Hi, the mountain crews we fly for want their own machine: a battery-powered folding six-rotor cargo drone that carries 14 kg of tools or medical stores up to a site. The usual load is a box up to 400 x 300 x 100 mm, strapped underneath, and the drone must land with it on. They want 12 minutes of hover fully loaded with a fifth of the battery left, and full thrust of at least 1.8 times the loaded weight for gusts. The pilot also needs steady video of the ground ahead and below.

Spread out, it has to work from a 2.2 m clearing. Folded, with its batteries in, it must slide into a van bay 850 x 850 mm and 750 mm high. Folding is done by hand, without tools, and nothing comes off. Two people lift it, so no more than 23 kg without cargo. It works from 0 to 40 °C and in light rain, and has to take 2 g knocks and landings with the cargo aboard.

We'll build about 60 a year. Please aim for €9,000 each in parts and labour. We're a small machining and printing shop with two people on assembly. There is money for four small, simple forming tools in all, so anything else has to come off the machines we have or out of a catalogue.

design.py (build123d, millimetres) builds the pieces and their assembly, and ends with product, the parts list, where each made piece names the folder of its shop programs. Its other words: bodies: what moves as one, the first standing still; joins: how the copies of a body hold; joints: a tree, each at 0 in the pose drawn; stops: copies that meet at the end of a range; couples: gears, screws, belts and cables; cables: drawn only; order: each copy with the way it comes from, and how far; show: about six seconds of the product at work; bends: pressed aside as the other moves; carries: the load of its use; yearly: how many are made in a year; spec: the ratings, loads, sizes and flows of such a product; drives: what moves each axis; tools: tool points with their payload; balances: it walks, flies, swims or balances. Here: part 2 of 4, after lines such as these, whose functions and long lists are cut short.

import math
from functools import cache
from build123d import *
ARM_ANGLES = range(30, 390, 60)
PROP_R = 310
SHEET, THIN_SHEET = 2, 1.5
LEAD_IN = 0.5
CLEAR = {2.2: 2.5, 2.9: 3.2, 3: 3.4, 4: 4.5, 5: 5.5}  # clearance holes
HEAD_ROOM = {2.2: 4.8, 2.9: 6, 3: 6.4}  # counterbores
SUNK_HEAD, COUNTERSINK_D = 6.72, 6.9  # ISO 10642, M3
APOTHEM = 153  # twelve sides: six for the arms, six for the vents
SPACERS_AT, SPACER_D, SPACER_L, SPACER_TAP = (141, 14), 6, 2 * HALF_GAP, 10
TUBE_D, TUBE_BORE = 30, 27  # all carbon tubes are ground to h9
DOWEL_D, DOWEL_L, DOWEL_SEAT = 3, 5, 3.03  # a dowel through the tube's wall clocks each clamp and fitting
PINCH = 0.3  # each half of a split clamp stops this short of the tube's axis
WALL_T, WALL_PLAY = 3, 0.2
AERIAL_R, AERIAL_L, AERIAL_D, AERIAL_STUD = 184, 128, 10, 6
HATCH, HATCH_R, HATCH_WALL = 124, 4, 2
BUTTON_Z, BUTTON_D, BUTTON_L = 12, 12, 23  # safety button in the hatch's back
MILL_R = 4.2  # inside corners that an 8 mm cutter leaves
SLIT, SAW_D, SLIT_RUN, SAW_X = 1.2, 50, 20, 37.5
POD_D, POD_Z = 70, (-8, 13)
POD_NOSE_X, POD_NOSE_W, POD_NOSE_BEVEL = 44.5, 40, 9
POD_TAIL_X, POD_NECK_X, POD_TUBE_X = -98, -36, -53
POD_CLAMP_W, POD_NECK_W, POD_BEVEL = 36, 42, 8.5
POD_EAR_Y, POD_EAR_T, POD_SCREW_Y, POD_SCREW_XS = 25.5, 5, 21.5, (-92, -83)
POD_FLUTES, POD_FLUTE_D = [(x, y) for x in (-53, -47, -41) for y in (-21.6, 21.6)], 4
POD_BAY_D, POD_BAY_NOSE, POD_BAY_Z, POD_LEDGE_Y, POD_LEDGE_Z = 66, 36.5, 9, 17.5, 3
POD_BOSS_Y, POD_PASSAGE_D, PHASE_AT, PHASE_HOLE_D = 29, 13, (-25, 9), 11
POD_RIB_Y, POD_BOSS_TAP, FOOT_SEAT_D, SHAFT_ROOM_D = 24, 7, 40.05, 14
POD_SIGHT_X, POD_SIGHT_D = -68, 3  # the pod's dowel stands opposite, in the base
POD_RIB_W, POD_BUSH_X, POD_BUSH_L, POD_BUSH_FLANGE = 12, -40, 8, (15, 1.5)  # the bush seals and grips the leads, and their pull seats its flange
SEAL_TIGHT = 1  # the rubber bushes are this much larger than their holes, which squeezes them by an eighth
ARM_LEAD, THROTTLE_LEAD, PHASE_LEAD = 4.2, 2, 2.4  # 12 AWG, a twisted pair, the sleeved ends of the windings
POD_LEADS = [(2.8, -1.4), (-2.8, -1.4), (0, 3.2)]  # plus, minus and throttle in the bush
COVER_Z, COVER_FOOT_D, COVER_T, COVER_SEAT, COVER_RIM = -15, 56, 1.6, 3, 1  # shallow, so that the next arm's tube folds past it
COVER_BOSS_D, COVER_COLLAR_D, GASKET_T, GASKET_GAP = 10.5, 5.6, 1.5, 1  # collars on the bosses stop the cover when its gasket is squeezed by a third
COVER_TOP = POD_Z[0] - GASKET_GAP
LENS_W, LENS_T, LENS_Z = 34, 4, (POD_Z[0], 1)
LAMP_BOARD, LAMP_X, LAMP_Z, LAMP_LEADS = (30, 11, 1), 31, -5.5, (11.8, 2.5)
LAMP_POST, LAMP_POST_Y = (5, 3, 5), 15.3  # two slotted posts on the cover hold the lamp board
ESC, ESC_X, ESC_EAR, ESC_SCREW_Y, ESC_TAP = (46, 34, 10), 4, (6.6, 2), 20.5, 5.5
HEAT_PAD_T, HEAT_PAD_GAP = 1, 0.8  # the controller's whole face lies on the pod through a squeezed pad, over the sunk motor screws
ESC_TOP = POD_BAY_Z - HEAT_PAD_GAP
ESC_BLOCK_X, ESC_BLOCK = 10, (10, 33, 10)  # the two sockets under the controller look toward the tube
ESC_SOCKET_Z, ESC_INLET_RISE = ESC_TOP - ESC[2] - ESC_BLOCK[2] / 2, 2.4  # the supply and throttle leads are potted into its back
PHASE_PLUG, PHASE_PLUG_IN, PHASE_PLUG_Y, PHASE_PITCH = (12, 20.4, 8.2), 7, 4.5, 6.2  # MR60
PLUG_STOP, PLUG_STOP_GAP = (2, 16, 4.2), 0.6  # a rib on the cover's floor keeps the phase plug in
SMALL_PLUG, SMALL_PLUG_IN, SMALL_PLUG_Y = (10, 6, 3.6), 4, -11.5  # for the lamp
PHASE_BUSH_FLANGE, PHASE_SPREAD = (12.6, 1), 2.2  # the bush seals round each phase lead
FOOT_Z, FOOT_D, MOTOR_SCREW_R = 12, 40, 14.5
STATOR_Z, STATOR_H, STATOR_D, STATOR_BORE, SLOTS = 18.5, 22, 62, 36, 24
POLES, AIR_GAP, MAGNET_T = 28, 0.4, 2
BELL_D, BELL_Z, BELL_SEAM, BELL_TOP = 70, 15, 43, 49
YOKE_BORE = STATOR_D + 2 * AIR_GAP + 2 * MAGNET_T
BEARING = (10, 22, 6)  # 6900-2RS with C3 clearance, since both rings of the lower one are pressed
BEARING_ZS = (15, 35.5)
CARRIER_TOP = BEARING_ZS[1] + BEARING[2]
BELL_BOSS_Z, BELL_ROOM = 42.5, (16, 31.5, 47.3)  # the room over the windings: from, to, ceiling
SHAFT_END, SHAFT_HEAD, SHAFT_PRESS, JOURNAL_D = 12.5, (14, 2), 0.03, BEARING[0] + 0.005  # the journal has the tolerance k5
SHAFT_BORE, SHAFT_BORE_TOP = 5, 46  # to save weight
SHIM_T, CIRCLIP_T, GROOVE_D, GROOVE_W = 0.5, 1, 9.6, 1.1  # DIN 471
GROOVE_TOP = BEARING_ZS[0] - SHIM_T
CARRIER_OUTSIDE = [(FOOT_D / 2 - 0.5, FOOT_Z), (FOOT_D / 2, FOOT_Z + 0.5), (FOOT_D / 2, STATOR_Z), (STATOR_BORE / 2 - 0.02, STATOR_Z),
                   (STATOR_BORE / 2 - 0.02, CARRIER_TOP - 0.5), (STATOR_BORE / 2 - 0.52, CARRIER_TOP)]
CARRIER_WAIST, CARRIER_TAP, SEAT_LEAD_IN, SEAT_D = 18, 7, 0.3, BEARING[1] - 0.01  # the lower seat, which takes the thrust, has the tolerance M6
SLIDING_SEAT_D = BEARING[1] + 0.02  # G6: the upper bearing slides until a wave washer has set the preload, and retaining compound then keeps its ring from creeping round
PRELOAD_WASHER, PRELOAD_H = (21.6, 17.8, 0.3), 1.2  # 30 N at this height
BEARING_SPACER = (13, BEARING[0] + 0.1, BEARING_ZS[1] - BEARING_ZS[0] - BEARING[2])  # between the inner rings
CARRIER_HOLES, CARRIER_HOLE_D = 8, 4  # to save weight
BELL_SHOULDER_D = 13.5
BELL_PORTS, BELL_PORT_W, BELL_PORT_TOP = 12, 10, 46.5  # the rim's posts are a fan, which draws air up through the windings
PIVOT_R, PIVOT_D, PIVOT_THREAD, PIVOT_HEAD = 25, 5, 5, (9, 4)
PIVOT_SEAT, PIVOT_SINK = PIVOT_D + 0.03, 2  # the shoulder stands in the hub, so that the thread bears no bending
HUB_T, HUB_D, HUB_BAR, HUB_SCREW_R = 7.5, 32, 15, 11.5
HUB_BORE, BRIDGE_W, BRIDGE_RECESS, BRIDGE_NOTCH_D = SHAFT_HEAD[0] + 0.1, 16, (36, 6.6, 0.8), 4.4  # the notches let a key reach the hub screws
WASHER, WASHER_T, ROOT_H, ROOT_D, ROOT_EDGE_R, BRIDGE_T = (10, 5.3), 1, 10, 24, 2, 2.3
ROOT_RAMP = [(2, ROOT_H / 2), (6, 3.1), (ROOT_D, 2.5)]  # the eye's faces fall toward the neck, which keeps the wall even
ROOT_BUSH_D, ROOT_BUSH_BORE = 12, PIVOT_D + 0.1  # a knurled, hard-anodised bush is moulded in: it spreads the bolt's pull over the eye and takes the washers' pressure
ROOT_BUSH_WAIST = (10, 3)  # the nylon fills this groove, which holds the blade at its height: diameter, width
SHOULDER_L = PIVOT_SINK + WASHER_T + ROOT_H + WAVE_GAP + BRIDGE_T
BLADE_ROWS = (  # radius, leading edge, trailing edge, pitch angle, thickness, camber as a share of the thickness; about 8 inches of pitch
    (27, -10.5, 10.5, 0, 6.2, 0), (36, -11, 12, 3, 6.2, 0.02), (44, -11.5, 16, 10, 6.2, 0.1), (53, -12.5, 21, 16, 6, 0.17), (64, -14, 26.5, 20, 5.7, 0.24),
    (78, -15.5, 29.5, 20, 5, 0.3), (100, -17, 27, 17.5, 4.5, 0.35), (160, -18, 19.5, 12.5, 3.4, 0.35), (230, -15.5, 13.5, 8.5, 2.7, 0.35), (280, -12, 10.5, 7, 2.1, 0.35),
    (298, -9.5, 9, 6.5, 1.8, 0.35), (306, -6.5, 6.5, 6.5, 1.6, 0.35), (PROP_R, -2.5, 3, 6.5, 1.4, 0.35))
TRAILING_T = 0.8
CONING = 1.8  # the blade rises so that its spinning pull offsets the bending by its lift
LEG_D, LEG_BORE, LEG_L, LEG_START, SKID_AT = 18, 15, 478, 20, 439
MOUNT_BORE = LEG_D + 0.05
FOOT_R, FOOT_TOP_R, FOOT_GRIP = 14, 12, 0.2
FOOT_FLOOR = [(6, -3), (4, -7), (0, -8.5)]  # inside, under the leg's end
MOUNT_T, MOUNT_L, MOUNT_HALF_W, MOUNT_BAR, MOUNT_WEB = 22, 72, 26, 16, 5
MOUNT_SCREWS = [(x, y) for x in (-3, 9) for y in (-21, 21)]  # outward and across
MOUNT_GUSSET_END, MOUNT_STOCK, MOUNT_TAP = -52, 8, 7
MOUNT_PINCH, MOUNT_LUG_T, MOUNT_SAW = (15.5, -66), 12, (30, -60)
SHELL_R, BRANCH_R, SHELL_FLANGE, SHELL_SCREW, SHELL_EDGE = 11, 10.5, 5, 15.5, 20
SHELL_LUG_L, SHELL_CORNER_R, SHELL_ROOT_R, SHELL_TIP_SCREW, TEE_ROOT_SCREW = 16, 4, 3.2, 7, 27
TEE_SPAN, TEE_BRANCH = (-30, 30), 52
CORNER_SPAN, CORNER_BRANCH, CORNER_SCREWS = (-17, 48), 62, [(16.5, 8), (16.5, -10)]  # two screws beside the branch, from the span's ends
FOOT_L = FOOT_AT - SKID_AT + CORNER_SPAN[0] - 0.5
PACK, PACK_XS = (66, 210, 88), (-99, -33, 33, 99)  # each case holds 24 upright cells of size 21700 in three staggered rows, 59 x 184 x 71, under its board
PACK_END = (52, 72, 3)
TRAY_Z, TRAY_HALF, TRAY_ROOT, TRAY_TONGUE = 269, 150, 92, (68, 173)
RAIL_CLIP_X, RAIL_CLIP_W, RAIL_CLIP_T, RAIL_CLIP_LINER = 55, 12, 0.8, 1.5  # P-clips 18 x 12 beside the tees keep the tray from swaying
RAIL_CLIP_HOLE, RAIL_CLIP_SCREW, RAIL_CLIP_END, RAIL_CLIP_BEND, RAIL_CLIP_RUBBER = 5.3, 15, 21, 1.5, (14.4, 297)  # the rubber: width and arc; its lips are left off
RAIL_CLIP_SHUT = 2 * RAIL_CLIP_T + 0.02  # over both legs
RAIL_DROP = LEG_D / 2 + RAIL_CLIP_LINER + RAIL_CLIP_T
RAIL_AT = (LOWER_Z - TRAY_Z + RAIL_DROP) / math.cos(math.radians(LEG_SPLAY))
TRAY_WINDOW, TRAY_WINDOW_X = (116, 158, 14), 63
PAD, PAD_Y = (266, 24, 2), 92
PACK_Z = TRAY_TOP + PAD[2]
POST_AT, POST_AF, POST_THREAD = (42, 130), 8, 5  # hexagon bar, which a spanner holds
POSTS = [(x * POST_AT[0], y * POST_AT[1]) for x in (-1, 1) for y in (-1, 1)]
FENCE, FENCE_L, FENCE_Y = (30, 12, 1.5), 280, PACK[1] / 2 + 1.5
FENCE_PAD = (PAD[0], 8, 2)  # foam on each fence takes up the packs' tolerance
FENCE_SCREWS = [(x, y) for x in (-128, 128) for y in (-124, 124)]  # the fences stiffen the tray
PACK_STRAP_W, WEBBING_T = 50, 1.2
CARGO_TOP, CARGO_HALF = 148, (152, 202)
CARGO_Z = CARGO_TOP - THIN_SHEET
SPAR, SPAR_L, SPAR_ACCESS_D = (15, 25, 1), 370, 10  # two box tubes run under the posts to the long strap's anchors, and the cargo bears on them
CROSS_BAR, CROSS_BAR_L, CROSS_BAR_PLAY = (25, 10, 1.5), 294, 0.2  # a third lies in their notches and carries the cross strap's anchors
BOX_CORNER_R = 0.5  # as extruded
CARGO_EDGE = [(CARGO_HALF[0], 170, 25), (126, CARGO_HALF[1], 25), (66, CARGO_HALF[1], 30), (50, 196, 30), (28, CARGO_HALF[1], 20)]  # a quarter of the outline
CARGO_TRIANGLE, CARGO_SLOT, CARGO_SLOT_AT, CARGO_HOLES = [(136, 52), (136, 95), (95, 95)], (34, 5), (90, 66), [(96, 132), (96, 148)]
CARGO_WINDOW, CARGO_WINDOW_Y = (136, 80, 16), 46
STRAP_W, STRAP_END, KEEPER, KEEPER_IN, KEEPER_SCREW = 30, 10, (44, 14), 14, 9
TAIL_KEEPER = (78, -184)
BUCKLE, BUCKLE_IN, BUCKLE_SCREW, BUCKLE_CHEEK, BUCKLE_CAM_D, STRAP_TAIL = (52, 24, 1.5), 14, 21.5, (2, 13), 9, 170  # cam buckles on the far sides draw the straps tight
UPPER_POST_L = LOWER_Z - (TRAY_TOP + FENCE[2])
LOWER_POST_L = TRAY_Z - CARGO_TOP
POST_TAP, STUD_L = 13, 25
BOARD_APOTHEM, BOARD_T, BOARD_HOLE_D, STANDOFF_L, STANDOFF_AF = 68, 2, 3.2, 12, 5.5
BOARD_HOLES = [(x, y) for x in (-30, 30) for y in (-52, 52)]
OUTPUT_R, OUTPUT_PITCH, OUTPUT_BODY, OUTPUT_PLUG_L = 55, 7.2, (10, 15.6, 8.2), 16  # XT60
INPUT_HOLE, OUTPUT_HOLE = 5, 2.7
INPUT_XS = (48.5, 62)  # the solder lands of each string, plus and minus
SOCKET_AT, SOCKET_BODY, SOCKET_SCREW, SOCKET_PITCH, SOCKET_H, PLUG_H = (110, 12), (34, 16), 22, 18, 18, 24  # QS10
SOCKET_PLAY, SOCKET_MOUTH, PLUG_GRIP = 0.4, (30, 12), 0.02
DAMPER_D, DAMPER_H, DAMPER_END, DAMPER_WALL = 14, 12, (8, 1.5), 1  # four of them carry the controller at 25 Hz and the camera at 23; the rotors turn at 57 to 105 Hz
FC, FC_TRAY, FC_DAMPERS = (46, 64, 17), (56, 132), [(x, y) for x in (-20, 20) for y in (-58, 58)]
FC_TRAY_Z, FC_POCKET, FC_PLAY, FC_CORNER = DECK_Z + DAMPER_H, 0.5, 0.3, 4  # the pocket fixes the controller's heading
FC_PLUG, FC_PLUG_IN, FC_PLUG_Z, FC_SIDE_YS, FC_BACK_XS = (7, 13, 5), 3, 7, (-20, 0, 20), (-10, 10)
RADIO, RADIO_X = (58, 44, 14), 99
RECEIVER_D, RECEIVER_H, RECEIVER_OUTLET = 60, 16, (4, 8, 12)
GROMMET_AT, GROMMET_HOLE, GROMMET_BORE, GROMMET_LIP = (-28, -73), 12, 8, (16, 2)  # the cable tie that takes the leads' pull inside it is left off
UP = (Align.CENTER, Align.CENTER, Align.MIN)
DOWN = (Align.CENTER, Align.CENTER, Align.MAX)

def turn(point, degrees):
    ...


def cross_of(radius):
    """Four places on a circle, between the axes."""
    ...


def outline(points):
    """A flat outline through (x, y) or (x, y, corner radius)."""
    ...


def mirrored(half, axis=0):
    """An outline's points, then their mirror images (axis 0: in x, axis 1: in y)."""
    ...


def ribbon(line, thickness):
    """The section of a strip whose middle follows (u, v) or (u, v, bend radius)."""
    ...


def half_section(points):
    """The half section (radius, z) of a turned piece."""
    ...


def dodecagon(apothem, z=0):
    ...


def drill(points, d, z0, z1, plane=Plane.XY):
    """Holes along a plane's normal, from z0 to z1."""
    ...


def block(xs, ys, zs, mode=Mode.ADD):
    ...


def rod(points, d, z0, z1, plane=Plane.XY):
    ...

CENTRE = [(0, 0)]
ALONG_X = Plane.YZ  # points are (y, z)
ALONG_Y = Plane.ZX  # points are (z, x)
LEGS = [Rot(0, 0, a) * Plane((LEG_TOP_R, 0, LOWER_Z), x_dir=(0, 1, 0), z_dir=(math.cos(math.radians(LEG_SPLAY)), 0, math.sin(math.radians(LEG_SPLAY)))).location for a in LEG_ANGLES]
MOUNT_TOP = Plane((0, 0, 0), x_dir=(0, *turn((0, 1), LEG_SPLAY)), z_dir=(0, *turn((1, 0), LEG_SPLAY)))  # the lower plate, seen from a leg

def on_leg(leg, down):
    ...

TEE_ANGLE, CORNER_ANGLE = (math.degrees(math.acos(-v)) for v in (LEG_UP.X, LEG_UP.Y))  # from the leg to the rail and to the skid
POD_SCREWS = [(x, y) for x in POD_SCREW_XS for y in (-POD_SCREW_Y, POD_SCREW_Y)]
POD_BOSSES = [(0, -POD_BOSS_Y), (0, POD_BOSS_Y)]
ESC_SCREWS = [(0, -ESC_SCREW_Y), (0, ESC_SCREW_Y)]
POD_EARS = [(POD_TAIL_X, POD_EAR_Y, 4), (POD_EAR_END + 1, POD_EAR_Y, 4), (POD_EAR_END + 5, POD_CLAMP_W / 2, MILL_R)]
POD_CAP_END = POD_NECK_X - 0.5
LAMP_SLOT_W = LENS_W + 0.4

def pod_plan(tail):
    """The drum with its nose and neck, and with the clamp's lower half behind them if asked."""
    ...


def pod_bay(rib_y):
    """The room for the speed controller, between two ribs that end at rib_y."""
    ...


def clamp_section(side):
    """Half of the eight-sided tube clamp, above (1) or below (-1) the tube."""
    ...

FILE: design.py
def make_pod_base():
    bottom, top = POD_Z
    with BuildPart() as base:
        extrude(Pos(0, 0, bottom) * pod_plan(False), top - bottom)
        extrude(Pos(0, 0, bottom) * pod_plan(True), -bottom - PINCH)
        extrude(ALONG_X.offset(POD_TAIL_X) * clamp_section(-1), POD_NECK_X - POD_TAIL_X)
        bevel = [(POD_NOSE_X - POD_NOSE_BEVEL, top), (POD_NOSE_X, top - POD_NOSE_BEVEL), (POD_NOSE_X, top)]
        extrude(Plane.XZ * outline(bevel), POD_NOSE_W, both=True, mode=Mode.SUBTRACT)
        drill(POD_FLUTES, POD_FLUTE_D, bottom, 0)
        drill(CENTRE, TUBE_D, POD_TAIL_X, POD_TUBE_X, ALONG_X)
        with Locations(Pos(POD_TUBE_X, 0, 0) * Rot(0, 90, 0)):
            Sphere(TUBE_D / 2, arc_size1=0, align=UP, mode=Mode.SUBTRACT)  # a funnel for the leads
        extrude(Pos(0, 0, bottom) * pod_bay(POD_RIB_Y), POD_LEDGE_Z - bottom, mode=Mode.SUBTRACT)
        extrude(Pos(0, 0, bottom) * pod_bay(POD_LEDGE_Y), POD_BAY_Z - bottom, mode=Mode.SUBTRACT)
        block((0, POD_NOSE_X), (-LAMP_SLOT_W / 2, LAMP_SLOT_W / 2), (bottom, LENS_Z[1]), Mode.SUBTRACT)
        drill(CENTRE, FOOT_SEAT_D, FOOT_Z, top)
        drill(CENTRE, SHAFT_ROOM_D, 0, top)
        drill(cross_of(MOTOR_SCREW_R), CLEAR[3], 0, top)
        with Locations(*[(x, y, POD_BAY_Z) for x, y in cross_of(MOTOR_SCREW_R)]):
            Cone(COUNTERSINK_D / 2, CLEAR[3] / 2, (COUNTERSINK_D - CLEAR[3]) / 2, align=UP, mode=Mode.SUBTRACT)
        drill([PHASE_AT], PHASE_HOLE_D, 0, top)
        drill([(POD_SIGHT_X, 0)], DOWEL_SEAT, -POD_CLAMP_W / 2, 0)
        drill(CENTRE, POD_PASSAGE_D, POD_TUBE_X, -POD_BAY_D / 2 + 2, ALONG_X)
        drill(POD_SCREWS, 3, bottom, 0)
        drill(POD_BOSSES, 3, bottom, bottom + POD_BOSS_TAP)
        drill(ESC_SCREWS, 3, POD_LEDGE_Z, POD_LEDGE_Z + ESC_TAP)
    return base.part


def pod_cap_plan():
    return outline(mirrored([*POD_EARS, (POD_CAP_END, POD_CLAMP_W / 2)], 1))


def make_pod_cap():
    with BuildPart() as cap:
        extrude(ALONG_X.offset(POD_TAIL_X) * clamp_section(1), POD_CAP_END - POD_TAIL_X)
        extrude(Pos(0, 0, PINCH) * pod_cap_plan(), POD_EAR_T - PINCH)
        drill(CENTRE, TUBE_D, POD_TAIL_X, POD_CAP_END, ALONG_X)
        drill(POD_SCREWS, CLEAR[3], 0, POD_EAR_T)
        drill([(POD_SIGHT_X, 0)], POD_SIGHT_D, 0, POD_CLAMP_W)
    return cap.part


def cover_room():
    floor = COVER_Z + COVER_T
    with BuildPart() as room:
        revolve(half_section([(0, floor), (COVER_FOOT_D / 2 - 1, floor), (POD_BAY_D / 2, POD_Z[0] - COVER_T), (POD_BAY_D / 2, COVER_TOP), (0, COVER_TOP)]), Axis.Z)
        block((20, POD_NOSE_X - POD_NOSE_BEVEL), (LAMP_POST[1] / 2 - LAMP_POST_Y, LAMP_POST_Y - LAMP_POST[1] / 2), (floor, COVER_TOP))
        drill(POD_BOSSES, COVER_BOSS_D, floor, COVER_TOP)
    return room.part


def make_pod_cover():
    top, (length, _, board) = COVER_TOP, LAMP_BOARD
    nose = [(10, COVER_Z), (POD_NOSE_X - POD_NOSE_BEVEL, COVER_Z), (POD_NOSE_X, top - COVER_T), (POD_NOSE_X, top), (10, top)]
    with BuildPart() as cover:
        revolve(half_section([(0, COVER_Z), (COVER_FOOT_D / 2, COVER_Z), (POD_D / 2, top - COVER_RIM), (POD_D / 2, top), (0, top)]), Axis.Z)
        extrude(Plane.XZ * outline(nose), POD_NOSE_W / 2, both=True)
        add(cover_room(), mode=Mode.SUBTRACT)
        with Locations(*[(LAMP_X + board / 2, y, top) for y in (-LAMP_POST_Y, LAMP_POST_Y)]):
            Box(*LAMP_POST, align=UP)
        block((LAMP_X - 0.1, LAMP_X + board + 0.1), (-length / 2 - 0.2, length / 2 + 0.2), (LAMP_Z - LAMP_BOARD[1] / 2, 0), Mode.SUBTRACT)
        with Locations((ESC_BLOCK_X - PHASE_PLUG[0] - PLUG_STOP_GAP, PHASE_PLUG_Y, COVER_Z + COVER_T)):
            Box(*PLUG_STOP, align=(Align.MAX, Align.CENTER, Align.MIN))
        rod(POD_BOSSES, COVER_COLLAR_D, top, POD_Z[0])
        drill(POD_BOSSES, CLEAR[3], COVER_Z, POD_Z[0])
        drill(POD_BOSSES, HEAD_ROOM[3], COVER_Z, POD_Z[0] - COVER_SEAT)
    return cover.part


def make_cover_gasket():
    """It runs unbroken under the pod's rim and the lens, and round both screws."""
    with BuildPart() as gasket:
        with BuildSketch():
            Circle(POD_BAY_D / 2)
            Rectangle(POD_NOSE_X - LENS_T, LAMP_SLOT_W, align=(Align.MIN, Align.CENTER))
            with Locations(*POD_BOSSES):
                Circle(COVER_BOSS_D / 2, mode=Mode.SUBTRACT)
        room = extrude(amount=GASKET_T, mode=Mode.PRIVATE)
        with BuildSketch() as plan:
            Circle(POD_D / 2)
            Rectangle(POD_NOSE_X, POD_NOSE_W, align=(Align.MIN, Align.CENTER))
            fillet(plan.vertices().group_by(Axis.X)[-1], 2)
        extrude(amount=GASKET_T)
        add(room, mode=Mode.SUBTRACT)
        drill(POD_BOSSES, COVER_COLLAR_D + 0.2, 0, GASKET_T)
    return gasket.part


def make_pod_bush():
    """Along x, from the pod's axis."""
    seat = POD_BUSH_X + POD_BUSH_L
    with BuildPart() as bush:
        rod(CENTRE, POD_PASSAGE_D + SEAL_TIGHT, POD_BUSH_X, seat, ALONG_X)
        rod(CENTRE, POD_BUSH_FLANGE[0], seat, seat + POD_BUSH_FLANGE[1], ALONG_X)
        for lead, d in zip(POD_LEADS, (ARM_LEAD, ARM_LEAD, THROTTLE_LEAD)):
            drill([lead], d, POD_BUSH_X, 0, ALONG_X)
    return bush.part


PHASE_LEADS = [turn((PHASE_SPREAD, 0), a) for a in (300, 180, 60)]


def make_phase_bush():
    length, (flange, t) = POD_Z[1] - POD_BAY_Z, PHASE_BUSH_FLANGE
    with BuildPart() as bush:
        rod(CENTRE, PHASE_HOLE_D + SEAL_TIGHT, 0, length)
        rod(CENTRE, flange, length, length + t)
        drill(PHASE_LEADS, PHASE_LEAD, 0, length + t)
    return bush.part


def make_lamp_lens():
    with BuildPart() as lens:
        Box(LENS_T, LENS_W, LENS_Z[1] - LENS_Z[0] - 0.1, align=(Align.MAX, Align.CENTER, Align.MIN))
        fillet(lens.edges().filter_by(Axis.Z).group_by(Axis.X)[-1], 2)
    return lens.part


def make_lamp_board():
    with BuildPart() as board:
        Box(*LAMP_BOARD, align=UP)
    return board.part


def phase_key(grip=0):
    """The nose of the phase plug, which goes in one way only."""
    half, high = PHASE_PLUG[1] / 2 - 1, PHASE_PLUG[2] / 2 - 1 + grip
    return outline(mirrored([(half, high), (2 - half, high), (-half, high - 2)], 1))


def make_speed_controller():
    (length, width, height), under = ESC_BLOCK, ESC_TOP - ESC[2]
    with BuildPart() as case:
        with Locations((ESC_X, 0, ESC_TOP)):
            Box(*ESC, align=DOWN)
        fillet(case.edges().filter_by(Axis.Z), 4)
        with BuildSketch(Plane.XY.offset(POD_LEDGE_Z)):
            SlotCenterToCenter(2 * ESC_SCREW_Y, ESC_EAR[0], rotation=90)
        extrude(amount=-ESC_EAR[1])
        drill(ESC_SCREWS, CLEAR[3], POD_LEDGE_Z - ESC_EAR[1], POD_LEDGE_Z)
        block((ESC_BLOCK_X, ESC_BLOCK_X + length), (-width / 2, width / 2), (under - height, under))
        extrude(ALONG_X.offset(ESC_BLOCK_X) * Pos(PHASE_PLUG_Y, ESC_SOCKET_Z) * phase_key(), PHASE_PLUG_IN + LEAD_IN, mode=Mode.SUBTRACT)
        with Locations((ESC_BLOCK_X, SMALL_PLUG_Y, ESC_SOCKET_Z)):
            Box(2 * SMALL_PLUG_IN, *SMALL_PLUG[1:], mode=Mode.SUBTRACT)
    return case.part


def make_heat_pad():
    with BuildPart() as pad:
        with BuildSketch():
            RectangleRounded(*ESC[:2], 4)
        extrude(amount=HEAT_PAD_T)
    return pad.part


def make_phase_plug():
    """Its shoulder lies on x = 0."""
    with BuildPart() as plug:
        Box(*PHASE_PLUG, align=(Align.MAX, Align.CENTER, Align.CENTER))
        chamfer(plug.edges().filter_by(Axis.X).group_by(Axis.Y)[0], 2.2)
        extrude(ALONG_X * phase_key(PLUG_GRIP), PHASE_PLUG_IN)
    return plug.part


def lead_plug(size):
    """A keyed plug for small leads, with its front on x = 0; the key and the latch are left off"""
    with BuildPart() as plug:
        Box(size[0], size[1] + PLUG_GRIP, size[2], align=(Align.MAX, Align.CENTER, Align.CENTER))
    return plug.part


# Motor

CARRIER_LIGHTENING = [turn((MOTOR_SCREW_R, 0), 360 * (k + 0.5) / CARRIER_HOLES) for k in range(CARRIER_HOLES)]


def make_stator_carrier():
    seat, sliding, waist, floor = SEAT_D / 2, SLIDING_SEAT_D / 2, CARRIER_WAIST / 2, BEARING_ZS[1] - PRELOAD_H
    inside = [(sliding + SEAT_LEAD_IN, CARRIER_TOP), (sliding, CARRIER_TOP - SEAT_LEAD_IN), (sliding, floor), (waist, floor), (waist, BEARING_ZS[0] + BEARING[2]),
              (seat, BEARING_ZS[0] + BEARING[2]), (seat, FOOT_Z + SEAT_LEAD_IN), (seat + SEAT_LEAD_IN, FOOT_Z)]
    with BuildPart() as carrier:
        revolve(half_section(CARRIER_OUTSIDE + inside), Axis.Z)
        drill(cross_of(MOTOR_SCREW_R), 3, FOOT_Z, FOOT_Z + CARRIER_TAP)
        drill(CARRIER_LIGHTENING, CARRIER_HOLE_D, FOOT_Z, CARRIER_TOP)
    return carrier.part


def make_bearing_spacer():
    outside, bore, length = BEARING_SPACER
    with BuildPart() as spacer:
        Cylinder(outside / 2, length, align=UP)
        drill(CENTRE, bore, 0, length)
    return spacer.part


def make_preload_washer():
    outside, inside, thickness = PRELOAD_WASHER
    wave = (PRELOAD_H - thickness) / 2
    edges = [Edge.make_spline([(*turn((d / 2, 0), a), wave + wave * math.cos(math.radians(3 * a))) for a in range(0, 360, 10)], periodic=True) for d in (inside, outside)]
    with BuildPart() as washer:
        extrude(Face.make_surface_from_curves(*edges), amount=thickness, dir=(0, 0, 1))
    return washer.part


def make_stator():
    with BuildPart() as stator:
        with BuildSketch():
            Circle(STATOR_BORE / 2 + 2.8)
            with PolarLocations(STATOR_D / 2 - 6.1, SLOTS):
                Rectangle(11, 3)
            with PolarLocations(STATOR_D / 2 - 0.7, SLOTS):
                Rectangle(1.2, 6)
            Circle(STATOR_BORE / 2, mode=Mode.SUBTRACT)
        extrude(amount=STATOR_H)
    return stator.part


def make_windings():
    with BuildPart() as coils:
        with Locations((0, 0, STATOR_H / 2)), PolarLocations(STATOR_D / 2 - 5.4, SLOTS):
            Box(7.6, 5.4, STATOR_H + 5)
        with Locations((0, 0, -3.5)):
            Cylinder(STATOR_D / 2 - 5, 1.5, align=UP)  # the ring that links the coils
        drill(CENTRE, STATOR_D - 16, -4, -1.9)
        with Locations((0, 0, STATOR_H / 2)), PolarLocations(STATOR_D / 2 - 5.4, SLOTS):
            Box(8, 3, STATOR_H, mode=Mode.SUBTRACT)
    return coils.part


def make_magnet_ring():
    with BuildPart() as ring:
        rod(CENTRE, BELL_D, BELL_Z, BELL_SEAM)
        drill(CENTRE, YOKE_BORE, BELL_Z, BELL_SEAM)
        with Locations((0, 0, STATOR_Z)), PolarLocations(STATOR_D / 2 + AIR_GAP, POLES):
            Box(MAGNET_T + 0.1, 5.6, STATOR_H - 0.5, align=(Align.MIN, Align.CENTER, Align.MIN))
    return ring.part


BELL_SPIGOT_Z = STATOR_Z + STATOR_H
BELL_OUTSIDE = [(YOKE_BORE / 2 - 0.52, BELL_SPIGOT_Z), (YOKE_BORE / 2 - 0.02, BELL_SPIGOT_Z + 0.5), (YOKE_BORE / 2 - 0.02, BELL_SEAM), (BELL_D / 2 - 0.6, BELL_SEAM),
                (BELL_D / 2, BELL_SEAM + 0.6), (BELL_D / 2, BELL_TOP - 1.5), (BELL_D / 2 - 1.5, BELL_TOP)]


def make_bell_cap():
    near, far, ceiling = BELL_ROOM
    under = [(BEARING[0] / 2 + LEAD_IN, BELL_TOP), (BEARING[0] / 2, BELL_TOP - LEAD_IN), (BEARING[0] / 2, CARRIER_TOP), (BELL_SHOULDER_D / 2, CARRIER_TOP), (BELL_SHOULDER_D / 2, BELL_BOSS_Z), (near, BELL_BOSS_Z),
             (near, ceiling), (far, ceiling), (far, BELL_SPIGOT_Z)]
    with BuildPart() as cap:
        revolve(half_section(BELL_OUTSIDE + under), Axis.Z)
        drill(cross_of(HUB_SCREW_R), 3, BELL_BOSS_Z, BELL_TOP)
        with Locations((0, 0, BELL_PORT_TOP)), PolarLocations(far, BELL_PORTS):
            Box(BELL_PORT_W, BELL_PORT_W, BELL_PORT_TOP - BELL_SPIGOT_Z, align=DOWN, mode=Mode.SUBTRACT)
    return cap.part


def make_motor_shaft():
    r, press = JOURNAL_D / 2, (BEARING[0] + SHAFT_PRESS) / 2
    with BuildPart() as shaft:
        revolve(half_section([(0, SHAFT_END), (r - 0.3, SHAFT_END), (r, SHAFT_END + 0.3), (r, GROOVE_TOP - GROOVE_W), (GROOVE_D / 2, GROOVE_TOP - GROOVE_W), (GROOVE_D / 2, GROOVE_TOP),
                              (r, GROOVE_TOP), (r, CARRIER_TOP), (press, CARRIER_TOP + 0.3), (press, BELL_TOP), (SHAFT_HEAD[0] / 2, BELL_TOP),
                              (SHAFT_HEAD[0] / 2, BELL_TOP + SHAFT_HEAD[1]), (0, BELL_TOP + SHAFT_HEAD[1])]), Axis.Z)
        drill(CENTRE, SHAFT_BORE, SHAFT_END, SHAFT_BORE_TOP)
    return shaft.part


def make_circlip():
    with BuildPart() as ring:
        with BuildSketch():
            with Locations((0, 0.4)):
                Circle(GROOVE_D / 2 + 1.4)
            with Locations((-2.7, -5.3), (2.7, -5.3)):
                RectangleRounded(3, 4.4, 0.8)
            Circle(GROOVE_D / 2, mode=Mode.SUBTRACT)
            Rectangle(2.4, 10, align=(Align.CENTER, Align.MAX), mode=Mode.SUBTRACT)
            with Locations((-2.7, -6), (2.7, -6)):
                Circle(0.75, mode=Mode.SUBTRACT)
        extrude(amount=CIRCLIP_T)
    return ring.part


# Propeller

PIVOTS = [(-PIVOT_R, 0), (PIVOT_R, 0)]


def make_propeller_hub():
    with BuildPart() as hub:
        with BuildSketch() as plan:
            SlotCenterToCenter(2 * PIVOT_R, HUB_BAR)
            Circle(HUB_D / 2)
            fillet(plan.vertices().filter_by(lambda v: 1 < abs(v.X) < HUB_D / 2), 5)
        extrude(amount=HUB_T)
        drill(CENTRE, HUB_BORE, 0, HUB_T)
        drill(cross_of(HUB_SCREW_R), CLEAR[3], 0, HUB_T)
        drill(PIVOTS, 4, 0, HUB_T)
        drill(PIVOTS, PIVOT_SEAT, HUB_T - PIVOT_SINK, HUB_T)
    return hub.part


def make_propeller_bridge():
    with BuildPart() as bridge:
        with BuildSketch():
            SlotCenterToCenter(2 * PIVOT_R, BRIDGE_W)
            with Locations(*cross_of(HUB_SCREW_R)):
                Circle(BRIDGE_NOTCH_D / 2, mode=Mode.SUBTRACT)
        extrude(amount=BRIDGE_T)
        with BuildSketch(Plane.XY.offset(BRIDGE_T)):
            SlotOverall(*BRIDGE_RECESS[:2])
        extrude(amount=-BRIDGE_RECESS[2], mode=Mode.SUBTRACT)
        drill(PIVOTS, PIVOT_SEAT, 0, BRIDGE_T)
    return bridge.part


def blade_stations(count=26):
    """The blade's rows at steps that close up toward root and tip, on curves that never overshoot."""
    rows = BLADE_ROWS
    rates = [[(v - u) / (b[0] - a[0]) for u, v in zip(a, b)] for a, b in zip(rows, rows[1:])]
    slopes = [rates[0], *([2 * p * q / (p + q) if p * q > 0 else 0 for p, q in zip(a, b)] for a, b in zip(rates, rates[1:])), rates[-1]]
    out = []
    for i in range(count):
        f = i / (count - 1)
        r = rows[0][0] + (PROP_R - rows[0][0]) * (0.1 * f + 0.9 * math.sin(f * math.pi / 2) ** 2)
        k = min(sum(row[0] <= r for row in rows), len(rows) - 1) - 1
        h = rows[k + 1][0] - rows[k][0]
        t = (r - rows[k][0]) / h
        out.append([(1 + 2 * t) * (1 - t) ** 2 * a + t * (1 - t) ** 2 * h * p + t * t * (3 - 2 * t) * b + t * t * (t - 1) * h * q for a, b, p, q in zip(rows[k], rows[k + 1], slopes[k], slopes[k + 1])])
    return out


def coning(r):
    return (r - BLADE_ROWS[0][0]) * math.tan(math.radians(CONING))


def aerofoil(r, lead, trail, pitch, thick, camber, hand):
    """A four-digit section with a full back and a flat face, leaning by the pitch angle."""
    points = []
    for k in range(-7, 8):
        u = (k / 7) ** 2
        full = 10 * (0.2969 * math.sqrt(u) - 0.126 * u - 0.3516 * u**2 + 0.2843 * u**3 - 0.1036 * u**4)
        y = lead + u * (trail - lead)
        rise = (thick - TRAILING_T / 2) * full * (0.5 * math.copysign(1, k) + camber * min(1, 3 * math.sqrt(u))) + math.copysign(TRAILING_T / 2 * math.sqrt(u), k)
        points.append(Vector(r - PIVOT_R, hand * y, coning(r) + rise - y * math.tan(math.radians(pitch))))
    return Wire([Edge.make_spline(points, parameters=list(range(15))), Edge.make_line(points[-1], points[0])])


@cache
def blade(hand):
    """A folding blade about its pivot; hand 1 turns clockwise, -1 the other way."""
    foot = ROOT_D / 2 - ROOT_H / 2 * math.tan(math.radians(1))
    with BuildPart() as part:
        revolve(Rot(0, 0, 180) * half_section([(0, -ROOT_H / 2), (foot, -ROOT_H / 2, ROOT_EDGE_R), (ROOT_D / 2, 0), (foot, ROOT_H / 2, ROOT_EDGE_R), (0, ROOT_H / 2)]), Axis.Z)
        for side in (-1, 1):
            extrude(Plane.XZ * outline([(x, side * z) for x, z in (*ROOT_RAMP, (ROOT_D, ROOT_H), (0, ROOT_H))]), ROOT_D, both=True, mode=Mode.SUBTRACT)
        add(Solid.make_loft([aerofoil(*row, hand) for row in blade_stations()]))
        drill(CENTRE, ROOT_BUSH_WAIST[0], -ROOT_H, ROOT_H)
        for zs in ((-ROOT_H, -ROOT_BUSH_WAIST[1] / 2), (ROOT_BUSH_WAIST[1] / 2, ROOT_H)):
            drill(CENTRE, ROOT_BUSH_D, *zs)
    return part.part


def make_right_blade():
    return blade(1)


def make_left_blade():
    return blade(-1)


def make_blade_bush():
    r, bore, waist, (low, high) = ROOT_BUSH_D / 2, ROOT_BUSH_BORE / 2, ROOT_BUSH_WAIST[0] / 2, ((ROOT_H + s * ROOT_BUSH_WAIST[1]) / 2 for s in (-1, 1))
    with BuildPart() as bush:
        revolve(half_section([(bore, 0), (r, 0), (r, low), (waist, low), (waist, high), (r, high), (r, ROOT_H), (bore, ROOT_H)]), Axis.Z)
    return bush.part


def make_pivot_bolt():
    head, top = PIVOT_HEAD[0] / 2, SHOULDER_L + PIVOT_HEAD[1]
    with BuildPart() as bolt:
        revolve(half_section([(0, -PIVOT_THREAD), (1.6, -PIVOT_THREAD), (2, 0.4 - PIVOT_THREAD), (2, 0), (PIVOT_D / 2, 0), (PIVOT_D / 2, SHOULDER_L),
                              (head, SHOULDER_L), (head, top - 0.4), (head - 0.4, top), (0, top)]), Axis.Z)
        hex_socket(2.5, top, 2)
    return bolt.part


# Landing gear

def mount_layers():
    """The outlines of a leg mount with their thicknesses: column and bar, then with the pinch lug, then with the gussets too."""
    column, lug_x, lug_y = MOUNT_T / 2, MOUNT_PINCH[0] + 5, MOUNT_PINCH[1] + 6
    top = [(-MOUNT_HALF_W, -MOUNT_BAR), (-MOUNT_HALF_W, MOUNT_STOCK), (MOUNT_HALF_W, MOUNT_STOCK), (MOUNT_HALF_W, -MOUNT_BAR)]
    lug = [(column, lug_y, MILL_R), (lug_x, lug_y, 4), (lug_x, -MOUNT_L, 4), (-column, -MOUNT_L)]
    armpits, gussets = ([(x, *rest) for x in (column, -column)] for rest in ((-MOUNT_BAR, MILL_R), (MOUNT_GUSSET_END, MILL_R)))
    return [(outline([*top, armpits[0], (column, -MOUNT_L), (-column, -MOUNT_L), armpits[1]]), MOUNT_T), (outline([*top, armpits[0], *lug, armpits[1]]), MOUNT_LUG_T),
            (outline([*top, gussets[0], *lug, gussets[1]]), MOUNT_WEB)]


def make_leg_mount():
    """A leg's socket, with a gusset to each side; y runs up the leg."""
    column = MOUNT_T / 2
    with BuildPart() as mount:
        for plan, thickness in mount_layers():
            extrude(Pos(0, 0, -thickness / 2) * plan, thickness)
        split(bisect_by=MOUNT_TOP, keep=Keep.BOTTOM)
        bore = [(0, -MOUNT_L), (MOUNT_BORE / 2 + LEAD_IN, -MOUNT_L), (MOUNT_BORE / 2, LEAD_IN - MOUNT_L), (MOUNT_BORE / 2, -LEG_START), (LEG_BORE / 2, -LEG_START), (LEG_BORE / 2, MOUNT_T), (0, MOUNT_T)]
        revolve(outline(bore), Axis.Y, mode=Mode.SUBTRACT)
        drill(MOUNT_SCREWS, 3, -MOUNT_TAP, 0, MOUNT_TOP)
        with Locations(MOUNT_SAW):
            Cylinder(SAW_D / 2, SLIT, mode=Mode.SUBTRACT)
        block((MOUNT_SAW[0] - SAW_D / 2, 40), (-MOUNT_L, MOUNT_SAW[1]), (-SLIT / 2, SLIT / 2), Mode.SUBTRACT)
        drill([MOUNT_PINCH], CLEAR[3], 0, column)
        drill([MOUNT_PINCH], 3, -column, 0)
    return mount.part

def branch(angle, along, across):
    """A place beside the rail or skid that leaves the leg (y) at this angle."""
    return turn((along, across), 90 - angle)


def shell_layout(corner):
    """Angle, span on the leg, length of the branch, flange outline and screws of a rail tee or a skid corner."""
    angle, (low, high), length = (CORNER_ANGLE, CORNER_SPAN, CORNER_BRANCH) if corner else (TEE_ANGLE, TEE_SPAN, TEE_BRANCH)
    lug, r, root = SHELL_LUG_L, SHELL_CORNER_R, SHELL_ROOT_R
    tip = [(*branch(angle, length, -SHELL_EDGE), r), (*branch(angle, length, SHELL_EDGE), r)]
    lugs = [(-SHELL_EDGE, high, r), (-SHELL_EDGE, high - lug, r), (-SHELL_R, high - lug, root), (-SHELL_R, low + lug, root), (-SHELL_EDGE, low + lug, r), (-SHELL_EDGE, low, r)]
    screws = [(-SHELL_SCREW, high - lug / 2), (-SHELL_SCREW, low + lug / 2), *(branch(angle, length - SHELL_TIP_SCREW, s) for s in (-SHELL_SCREW, SHELL_SCREW))]
    if corner:
        return angle, (low, high), length, [(SHELL_EDGE, low, 6), *tip, (SHELL_R, high), *lugs], [*screws, *((x, y + end) for (x, y), end in zip(CORNER_SCREWS, (low, high)))]
    sin, cos = math.sin(math.radians(angle)), math.cos(math.radians(angle))
    roots = [(*branch(angle, (SHELL_R + s * cos) / sin, s), root) for s in (-SHELL_EDGE, SHELL_EDGE)]
    return angle, (low, high), length, [(SHELL_R, low), roots[0], *tip, roots[1], (SHELL_R, high), *lugs], [*screws, *(branch(angle, TEE_ROOT_SCREW, s) for s in (-SHELL_SCREW, SHELL_SCREW))]


def shell(corner, side):
    """Half of a split clamp that joins two 18 mm tubes; side 1 takes the screws' heads, side -1 their threads."""
    angle, span, length, flange, screws = shell_layout(corner)
    along = ALONG_X.rotated((0, 0, 90 - angle))
    with BuildPart() as half:
        extrude(outline(flange), SHELL_FLANGE, both=True)
        rod(CENTRE, 2 * SHELL_R, *span, ALONG_Y)
        rod(CENTRE, 2 * BRANCH_R, 0, length, along)
        split(bisect_by=Plane.XY.offset(side * PINCH), keep=Keep.TOP if side > 0 else Keep.BOTTOM)
        drill(CENTRE, LEG_D, span[0] - 1, span[1] + 1, ALONG_Y)
        drill(CENTRE, LEG_D, 0, length + 1, along)
        drill(screws, CLEAR[3] if side > 0 else 3, -SHELL_FLANGE, SHELL_FLANGE)
    return half.part


def make_tee_front():
    return shell(False, 1)


def make_tee_back():
    return shell(False, -1)


def make_corner_front():
    return shell(True, 1)


def make_corner_back():
    return shell(True, -1)


def make_foot():
    """About the centre of its round end; z runs up the leg."""
    bore = LEG_D / 2 - FOOT_GRIP
    with BuildPart() as foot:
        with BuildSketch(Plane.XZ):
            with BuildLine():
                CenterArc((0, 0), FOOT_R, -90, 90)
                Polyline((FOOT_R, 0), (FOOT_TOP_R, FOOT_L), (LEG_D / 2 + 0.4, FOOT_L), (bore, FOOT_L - 1.5), (bore, FOOT_FLOOR[0][1]), *FOOT_FLOOR, (0, -FOOT_R))
            make_face()
        revolve(axis=Axis.Z)
    return foot.part


# Battery tray and cargo plate

STRAP_X = PACK_XS[-1] + PACK[0] / 2
RAIL_BOLTS = [(x * RAIL_CLIP_X, y * (on_leg(LEGS[0], RAIL_AT).Y - RAIL_CLIP_SCREW)) for y in (1, -1) for x in (-1, 1)]


def make_battery_tray():
    with BuildPart() as tray:
        edge = [(TRAY_HALF, TRAY_HALF, 22), (TRAY_ROOT, TRAY_HALF, 10), (*TRAY_TONGUE, 10)]
        extrude(outline(mirrored(mirrored(edge, 0), 1)), SHEET)
        with BuildSketch():
            with Locations((-TRAY_WINDOW_X, 0), (TRAY_WINDOW_X, 0)):
                RectangleRounded(*TRAY_WINDOW)
            with Locations((-STRAP_X - 1, 0), (STRAP_X + 1, 0)):
                SlotOverall(PACK_STRAP_W + 6, 4, rotation=90)
        extrude(amount=SHEET, mode=Mode.SUBTRACT)
        drill(POSTS, CLEAR[POST_THREAD], 0, SHEET)
        drill(FENCE_SCREWS, CLEAR[3], 0, SHEET)
        drill(RAIL_BOLTS, CLEAR[5], 0, SHEET)
    return tray.part


def make_rail_clip():
    """A P-clip's band; its legs lie on z = 0 and point along x."""
    t, loop, bend = RAIL_CLIP_T, RAIL_DROP - RAIL_CLIP_T / 2, RAIL_CLIP_BEND + RAIL_CLIP_T / 2
    upper = RAIL_CLIP_SHUT - t / 2
    fall = math.degrees(math.asin((RAIL_DROP - upper - bend) / (loop + bend)))
    heel = turn((loop + bend, 0), fall)[0]
    with BuildPart() as band:
        with BuildLine(Plane.XZ) as path:
            Line((RAIL_CLIP_END, t / 2), (0, t / 2))
            CenterArc((0, RAIL_DROP), loop, -90, -270 - fall)
            CenterArc((heel, upper + bend), bend, 180 - fall, 90 + fall)
            Line((heel, upper), (RAIL_CLIP_END, upper))
        with BuildSketch(Plane((RAIL_CLIP_END, 0, t / 2), x_dir=(0, 1, 0), z_dir=(-1, 0, 0))):
            Rectangle(RAIL_CLIP_W, t)
        sweep(path=path.line)
        drill([(RAIL_CLIP_SCREW, 0)], RAIL_CLIP_HOLE, 0, RAIL_CLIP_SHUT)
    return band.part


def make_rail_clip_liner():
    width, arc = RAIL_CLIP_RUBBER
    with BuildPart() as liner:
        with BuildSketch(Plane.YZ.shift_origin((0, 0, RAIL_CLIP_T))):
            Rectangle(width, RAIL_CLIP_LINER, align=(Align.CENTER, Align.MIN))
        revolve(axis=Axis((0, 0, RAIL_DROP), (0, 1, 0)), revolution_arc=arc)
    return liner.part


def make_pack_fence():
    """An angle along x, with its heel on the axis."""
    w, h, t = FENCE
    with BuildPart() as fence:
        extrude(ALONG_X * outline([(0, 0), (w, 0), (w, t), (t, t), (t, h), (0, h)]), FENCE_L / 2, both=True)
        for places, thread in ((POSTS, POST_THREAD), (FENCE_SCREWS, 3)):
            drill([(x, y - FENCE_Y) for x, y in places if y > 0], CLEAR[thread], 0, t)
    return fence.part


def make_pack_pad():
    with BuildPart() as pad:
        with BuildSketch():
            RectangleRounded(*PAD[:2], 4)
        extrude(amount=PAD[2])
    return pad.part


def make_fence_pad():
    with BuildPart() as pad:
        Box(*FENCE_PAD, align=UP)
    return pad.part


def make_hub_spacer():
    with BuildPart() as spacer:
        Cylinder(SPACER_D / 2, SPACER_L, align=UP)
        drill(CENTRE, 3, 0, SPACER_TAP)
        drill(CENTRE, 3, SPACER_L - SPACER_TAP, SPACER_L)
    return spacer.part


def post(length):
    with BuildPart() as part:
        with BuildSketch():
            RegularPolygon(POST_AF / 2, 6, major_radius=False)
        extrude(amount=length)
        drill(CENTRE, POST_THREAD, 0, POST_TAP)
        drill(CENTRE, POST_THREAD, length - POST_TAP, length)
    return part.part


def make_upper_post():
    return post(UPPER_POST_L)


def make_lower_post():
    return post(LOWER_POST_L)


def make_battery_pack():
    with BuildPart() as pack:
        Box(*PACK, align=UP)
        fillet(pack.edges(), 2)
        for way in (-1, 1):
            with BuildSketch(Plane.XZ.offset(way * PACK[1] / 2)):
                with Locations((0, PACK[2] / 2)):
                    RectangleRounded(*PACK_END[:2], 16)
            extrude(amount=-way * PACK_END[2], mode=Mode.SUBTRACT)
    return pack.part


def make_pack_end():
    """The moulded cap in each end of a pack's case, with its charge gauge."""
    with BuildPart() as cap:
        with BuildSketch():
            RectangleRounded(*PACK_END[:2], 16)
        extrude(amount=PACK_END[2])
        chamfer(cap.edges().group_by(Axis.Z)[-1], 1)
        with BuildSketch(Plane.XY.offset(PACK_END[2])):
            RectangleRounded(16, 26, 3)
        extrude(amount=-1, mode=Mode.SUBTRACT)
    return cap.part


def make_pack_strap():
    bottom, top = TRAY_Z, PACK_Z + PACK[2]
    with BuildPart() as strap:
        with BuildSketch(Plane.XZ):
            with Locations((0, (top + bottom) / 2)):
                RectangleRounded(2 * (STRAP_X + WEBBING_T), top - bottom + 2 * WEBBING_T, 1 + WEBBING_T)
                RectangleRounded(2 * STRAP_X, top - bottom, 1, mode=Mode.SUBTRACT)
        extrude(amount=PACK_STRAP_W / 2, both=True)
    return strap.part


KEEPERS = [Pos(0, KEEPER_IN - CARGO_HALF[1], 0), Rot(0, 0, -90) * Pos(0, KEEPER_IN - CARGO_HALF[0], 0)]
BUCKLES = [Pos(0, CARGO_HALF[1] - BUCKLE_IN, 0), Rot(0, 0, -90) * Pos(0, CARGO_HALF[0] - BUCKLE_IN, 0)]
BUCKLE_HOLES = [(-BUCKLE_SCREW, 0), (BUCKLE_SCREW, 0)]
BUCKLE_BOLTS = [tuple((k * Pos(*p)).position)[:2] for k in BUCKLES for p in BUCKLE_HOLES]
TAIL_PLACE = Pos(*TAIL_KEEPER, 0) * Rot(0, 0, 90)
KEEPER_HOLES = [(-KEEPER_SCREW, 0), (KEEPER_SCREW, 0)]
KEEPER_BOLTS = [tuple((k * Pos(*p)).position)[:2] for k in [*KEEPERS, TAIL_PLACE] for p in KEEPER_HOLES]
CORNERS = [(x, y) for x in (-1, 1) for y in (-1, 1)]


def make_cargo_plate():
    with BuildPart() as plate:
        extrude(outline(mirrored(mirrored(CARGO_EDGE, 0), 1)), THIN_SHEET)
        chamfer(plate.edges().group_by(Axis.Z)[-1], LEAD_IN)  # the straps run over this edge
        for x, y in CORNERS:
            extrude(outline([(x * u, y * v, 2) for u, v in CARGO_TRIANGLE]), THIN_SHEET, mode=Mode.SUBTRACT)
        with BuildSketch():
            with Locations((0, -CARGO_WINDOW_Y), (0, CARGO_WINDOW_Y)):
                RectangleRounded(*CARGO_WINDOW)
            for x, y in CORNERS:
                with Locations((x * CARGO_SLOT_AT[0], y * CARGO_SLOT_AT[1])):
                    SlotOverall(*CARGO_SLOT, rotation=45 * x * y)
        extrude(amount=THIN_SHEET, mode=Mode.SUBTRACT)
        drill(POSTS, CLEAR[POST_THREAD], 0, THIN_SHEET)
        drill(KEEPER_BOLTS + BUCKLE_BOLTS + [(x * u, y * v) for x, y in CORNERS for u, v in CARGO_HOLES], CLEAR[3], 0, THIN_SHEET)
    return plate.part


def box_tube(size, length):
    """A rectangular tube along x with its top on z = 0."""
    width, height, wall = size
    with BuildPart() as part:
        with BuildSketch(ALONG_X), Locations((0, -height / 2)):
            RectangleRounded(width, height, BOX_CORNER_R)
            Rectangle(width - 2 * wall, height - 2 * wall, mode=Mode.SUBTRACT)
        extrude(amount=length / 2, both=True)
    return part.part


SPAR_HOLES = [(-POST_AT[1], 0), (POST_AT[1], 0)]
SPAR_NOTCH = CROSS_BAR[0] + CROSS_BAR_PLAY
CROSS_BAR_BOLTS = KEEPER_BOLTS[2:4]


def make_cargo_spar():
    width, height, wall = SPAR
    with BuildPart() as spar:
        add(box_tube(SPAR, SPAR_L))
        extrude(Plane.XZ * outline(mirrored([(SPAR_L / 2, 0), (SPAR_L / 2 - height, -height)])), width, both=True, mode=Mode.INTERSECT)
        block((-SPAR_NOTCH / 2, SPAR_NOTCH / 2), (-width, width), (-CROSS_BAR[1], 0), Mode.SUBTRACT)
        drill(SPAR_HOLES, CLEAR[POST_THREAD], -wall, 0)
        drill(SPAR_HOLES, SPAR_ACCESS_D, -height, wall - height)
    return spar.part


def make_cross_bar():
    with BuildPart() as bar:
        add(box_tube(CROSS_BAR, CROSS_BAR_L))
        drill(CROSS_BAR_BOLTS, CLEAR[3], -CROSS_BAR[1], 0)
    return bar.part


def make_strap_keeper():
    with BuildPart() as keeper:
        with BuildSketch():
            RectangleRounded(*KEEPER, 4)
        extrude(amount=SHEET)
        drill(KEEPER_HOLES, CLEAR[3], 0, SHEET)
    return keeper.part


def make_strap_buckle():
    """Drawn shut; the strap runs along y between the base and the cam."""
    (width, length, base), (cheek, height), gap = BUCKLE, BUCKLE_CHEEK, STRAP_W / 2 + 0.5
    cam = base + WEBBING_T - 0.1 + BUCKLE_CAM_D / 2
    with BuildPart() as buckle:
        with BuildSketch():
            RectangleRounded(width, length, 5)
        extrude(amount=base)
        for x in (gap, -gap - cheek):
            extrude(ALONG_X.offset(x) * outline(mirrored([(length / 2, base), (length / 4, height, 4)])), cheek)
        rod([(0, cam)], BUCKLE_CAM_D, -gap, gap, ALONG_X)
        block((1 - gap, gap - 1), (-length / 2 - 4, 0), (cam + 1, cam + 3))  # the thumb lever
        drill(BUCKLE_HOLES, CLEAR[3], 0, base)
    return buckle.part


def slung(half, belly):
    """A strap's middle line, from under its keeper, round the load, to its tail behind the buckle."""
    top = CARGO_TOP + WEBBING_T / 2
    return [(KEEPER_IN + STRAP_END - half, top), (-half - 3, top, 3), *mirrored(belly), (half + 3, top + BUCKLE[2], 3), (half - STRAP_TAIL, top + BUCKLE[2])]


LONG_STRAP = slung(CARGO_HALF[1], [(-CARGO_HALF[1] - 3, 14, 60)])
CROSS_STRAP = slung(CARGO_HALF[0], [(-CARGO_HALF[0] - 3, 105, 80), (-100, 6, 50)])
TAIL_STRAP = [(TAIL_KEEPER[0] - STRAP_END, CARGO_Z - WEBBING_T / 2), (TAIL_KEEPER[0] + 16, CARGO_Z - WEBBING_T / 2, 5), (104, 84, 25), (142, 52, 50), (186, 34)]


def strap(line, keeper):
    """Webbing that hangs in the x-z plane."""
    with BuildPart() as part:
        extrude(Plane.XZ * ribbon(line, WEBBING_T), STRAP_W / 2, both=True)
        drill([(keeper, y) for y in (-KEEPER_SCREW, KEEPER_SCREW)], CLEAR[3], line[0][1] - 2, line[0][1] + 2)
    return part.part


def make_long_strap():
    return strap(LONG_STRAP, KEEPER_IN - CARGO_HALF[1])


def make_cross_strap():
    return strap(CROSS_STRAP, KEEPER_IN - CARGO_HALF[0])


def make_lashing_strap():
    return strap(TAIL_STRAP, TAIL_KEEPER[0])


# Electrics and camera

def make_power_board():
    with BuildPart() as board:
        extrude(dodecagon(BOARD_APOTHEM), BOARD_T)
        drill(BOARD_HOLES, BOARD_HOLE_D, 0, BOARD_T)
        drill([(side * x, 0) for side in (-1, 1) for x in INPUT_XS], INPUT_HOLE, 0, BOARD_T)
        drill([turn((OUTPUT_R, side * OUTPUT_PITCH / 2), a) for a in ARM_ANGLES for side in (-1, 1)], OUTPUT_HOLE, 0, BOARD_T)
    return board.part


def make_board_standoff():
    with BuildPart() as standoff:
        Cylinder(0.59 * STANDOFF_AF, STANDOFF_L, align=UP)
        chamfer(standoff.edges().filter_by(GeomType.CIRCLE), 0.08 * STANDOFF_AF)
        with BuildSketch():
            RegularPolygon(STANDOFF_AF / 2, 6, major_radius=False, rotation=30)
        extrude(amount=STANDOFF_L, mode=Mode.INTERSECT)
        drill(CENTRE, 3, 0, STANDOFF_L)
    return standoff.part


def controller_pocket():
    with BuildSketch(Plane.XY.offset(SHEET)) as pocket:
        RectangleRounded(FC[0] + FC_PLAY, FC[1] + FC_PLAY, FC_CORNER)
    return pocket.sketch


def make_controller_tray():
    with BuildPart() as tray:
        with BuildSketch():
            RectangleRounded(*FC_TRAY, 8)
        extrude(amount=SHEET)
        extrude(controller_pocket(), -FC_POCKET, mode=Mode.SUBTRACT)
        drill(FC_DAMPERS, CLEAR[3], 0, SHEET)
    return tray.part


def case(size, corner=3):
    with BuildPart() as part:
        Box(*size, align=UP)
        fillet(part.edges().filter_by(Axis.Z), corner)
        chamfer(part.edges().group_by(Axis.Z)[-1], 1)
    return part.part


FC_SOCKETS = [*(Rot(0, 0, a) * Pos(FC_PLUG_IN - FC[0] / 2, y, FC_PLUG_Z) for a in (0, 180) for y in FC_SIDE_YS),
              *(Pos(x, FC[1] / 2 - FC_PLUG_IN, FC_PLUG_Z) * Rot(0, 0, -90) for x in FC_BACK_XS)]  # the two in the back are for the receiver and the button


def make_flight_controller():
    with BuildPart() as part:
        add(case(FC, FC_CORNER))
        with Locations(*FC_SOCKETS):
            Box(*FC_PLUG, align=(Align.MAX, Align.CENTER, Align.CENTER), mode=Mode.SUBTRACT)
    return part.part


def make_radio():
    with BuildPart() as part:
        add(case(RADIO))
        with Locations((0, 0, RADIO[2])), GridLocations(0, 6, 1, 6):
            Box(RADIO[0] - 10, 3, 5, mode=Mode.SUBTRACT)  # cooling ribs
    return part.part


def make_receiver():
    with BuildPart() as part:
        Cylinder(RECEIVER_D / 2, RECEIVER_H, align=UP)
        fillet(part.edges().sort_by(Axis.Z)[-1], 5)
        reach, width, height = RECEIVER_OUTLET
        block((-RECEIVER_D / 2 - reach, 0), (-width / 2, width / 2), (0, height))
    return part.part


def make_arming_button():
    with BuildPart() as button:
        r = BUTTON_D / 2
        revolve(half_section([(0, -18), (r - 1, -18), (r - 1, -12), (r, -12), (r, 0), (r + 1, 0), (r + 1, 0.7), (r + 0.2, 1.5), (4.5, 1.5), (4.5, 1.8), (0, 1.8)]), Axis.Z)
        with Locations((-2.5, 0, -BUTTON_L), (2.5, 0, -BUTTON_L)):
            Box(0.5, 2.2, BUTTON_L - 18, align=UP)
    return button.part


def make_button_nut():
    with BuildPart() as part:
        with BuildSketch(Plane.XY.offset(-HATCH_WALL)):
            RegularPolygon(BUTTON_D / 2 + 1, 6, major_radius=False)
            Circle(BUTTON_D / 2 + 0.04, mode=Mode.SUBTRACT)
        extrude(amount=-3)
    return part.part


def make_aerial():
    """A rod aerial on an elbow; its stud passes the wall along x."""
    reach = AERIAL_R - APOTHEM
    with BuildPart() as aerial:
        rod(CENTRE, AERIAL_STUD, -WALL_T - 7, 0, ALONG_X)
        rod(CENTRE, AERIAL_D, 0, reach, ALONG_X)
        with Locations((reach, 0, 0)):
            Sphere(AERIAL_D / 2 + 1.2)
        whip = [(0, 0), (AERIAL_D / 2 + 0.4, 0), (AERIAL_D / 2 + 0.4, -32), (AERIAL_D / 2 - 0.4, -33), (AERIAL_D / 2 - 0.8, -AERIAL_L, 3), (0, -AERIAL_L)]
        revolve(Pos(reach, 0, 0) * half_section(whip), Axis((reach, 0, 0), (0, 0, 1)))
    return aerial.part


def make_pack_socket():
    """A QS10 panel socket; its flange lies on z = 0."""
    with BuildPart() as socket:
        add(case((2 * SOCKET_SCREW + 8, SOCKET_BODY[1] + 2, 4)))
        block((-SOCKET_BODY[0] / 2, SOCKET_BODY[0] / 2), (-SOCKET_BODY[1] / 2, SOCKET_BODY[1] / 2), (-SHEET, SOCKET_H))
        fillet(socket.edges().filter_by(Axis.Z).group_by(Axis.Z)[0], 1)
        with Locations((0, 0, -SHEET)):
            Box(*SOCKET_MOUTH, 10, align=UP, mode=Mode.SUBTRACT)
        drill([(-SOCKET_SCREW, 0), (SOCKET_SCREW, 0)], 3, 0, 4)
    return socket.part


def make_pack_plug():
    with BuildPart() as plug:
        Box(*SOCKET_BODY, PLUG_H, align=DOWN)
        fillet(plug.edges().filter_by(Axis.Z), 2)
        Box(SOCKET_MOUTH[0], SOCKET_MOUTH[1] + 2 * PLUG_GRIP, 9.5, align=UP)
    return plug.part


def make_motor_socket():
    """An XT60 angled socket on the board; its pins stand at x = 0, and its mouth looks along x."""
    length, width, height = OUTPUT_BODY
    with BuildPart() as socket:
        block((0, length), (-width / 2, width / 2), (0, height))
        chamfer(socket.edges().filter_by(Axis.X).group_by(Axis.Y)[0], 2.2)
        extrude(ALONG_X.offset(length) * key_section(PLUG_GRIP), 6)
        rod([(0, y) for y in (-OUTPUT_PITCH / 2, OUTPUT_PITCH / 2)], 2.6, 0, height / 2)
    return socket.part


def key_section(grip=0):
    half, low, high = OUTPUT_BODY[1] / 2 - 1, 1 - grip, OUTPUT_BODY[2] - 1 + grip
    return outline([(half, low), (half, high), (2 - half, high), (-half, high - 2), (-half, low + 2), (2 - half, low)])


def make_motor_plug():
    length, width, height = OUTPUT_BODY
    with BuildPart() as plug:
        block((length, length + OUTPUT_PLUG_L), (-width / 2, width / 2), (0.1, height))
        chamfer(plug.edges().filter_by(Axis.X).group_by(Axis.Y)[0], 2.2)
        extrude(ALONG_X.offset(length) * key_section(), 6.5, mode=Mode.SUBTRACT)
    return plug.part


def make_damper():
    """A hollow silicone ball between a stud and a tapped insert."""
    r, (end, t), middle = DAMPER_D / 2, DAMPER_END, DAMPER_H / 2
    with BuildPart() as damper:
        with BuildSketch(Plane.XZ):
            with BuildLine():
                Polyline((end / 2, DAMPER_H - t), (end / 2, DAMPER_H), (1.5, DAMPER_H), (1.5, DAMPER_H - 4.5), (2.5, DAMPER_H - 4.5), (2.5, DAMPER_H - t - DAMPER_WALL), (end / 2, DAMPER_H - t - DAMPER_WALL))
                ThreePointArc((end / 2, DAMPER_H - t - DAMPER_WALL), (r - DAMPER_WALL, middle), (end / 2, t + DAMPER_WALL))
                Polyline((end / 2, t + DAMPER_WALL), (0, t + DAMPER_WALL), (0, -5), (1.5, -5), (1.5, 0), (end / 2, 0), (end / 2, t))
                ThreePointArc((end / 2, t), (r, middle), (end / 2, DAMPER_H - t))
            make_face()
        revolve(axis=Axis.Z)
    return damper.part


def make_grommet():
    with BuildPart() as grommet:
        bore, r, lip, t = GROMMET_BORE / 2, GROMMET_HOLE / 2, GROMMET_LIP[0] / 2, GROMMET_LIP[1]
        revolve(half_section([(bore, -SHEET - t, 0.4), (lip, -SHEET - t, 0.8), (lip, -SHEET, 0.8), (r, -SHEET), (r, 0), (lip, 0, 0.8), (lip, t, 0.8), (bore, t, 0.4)]), Axis.Z)
    return grommet.part
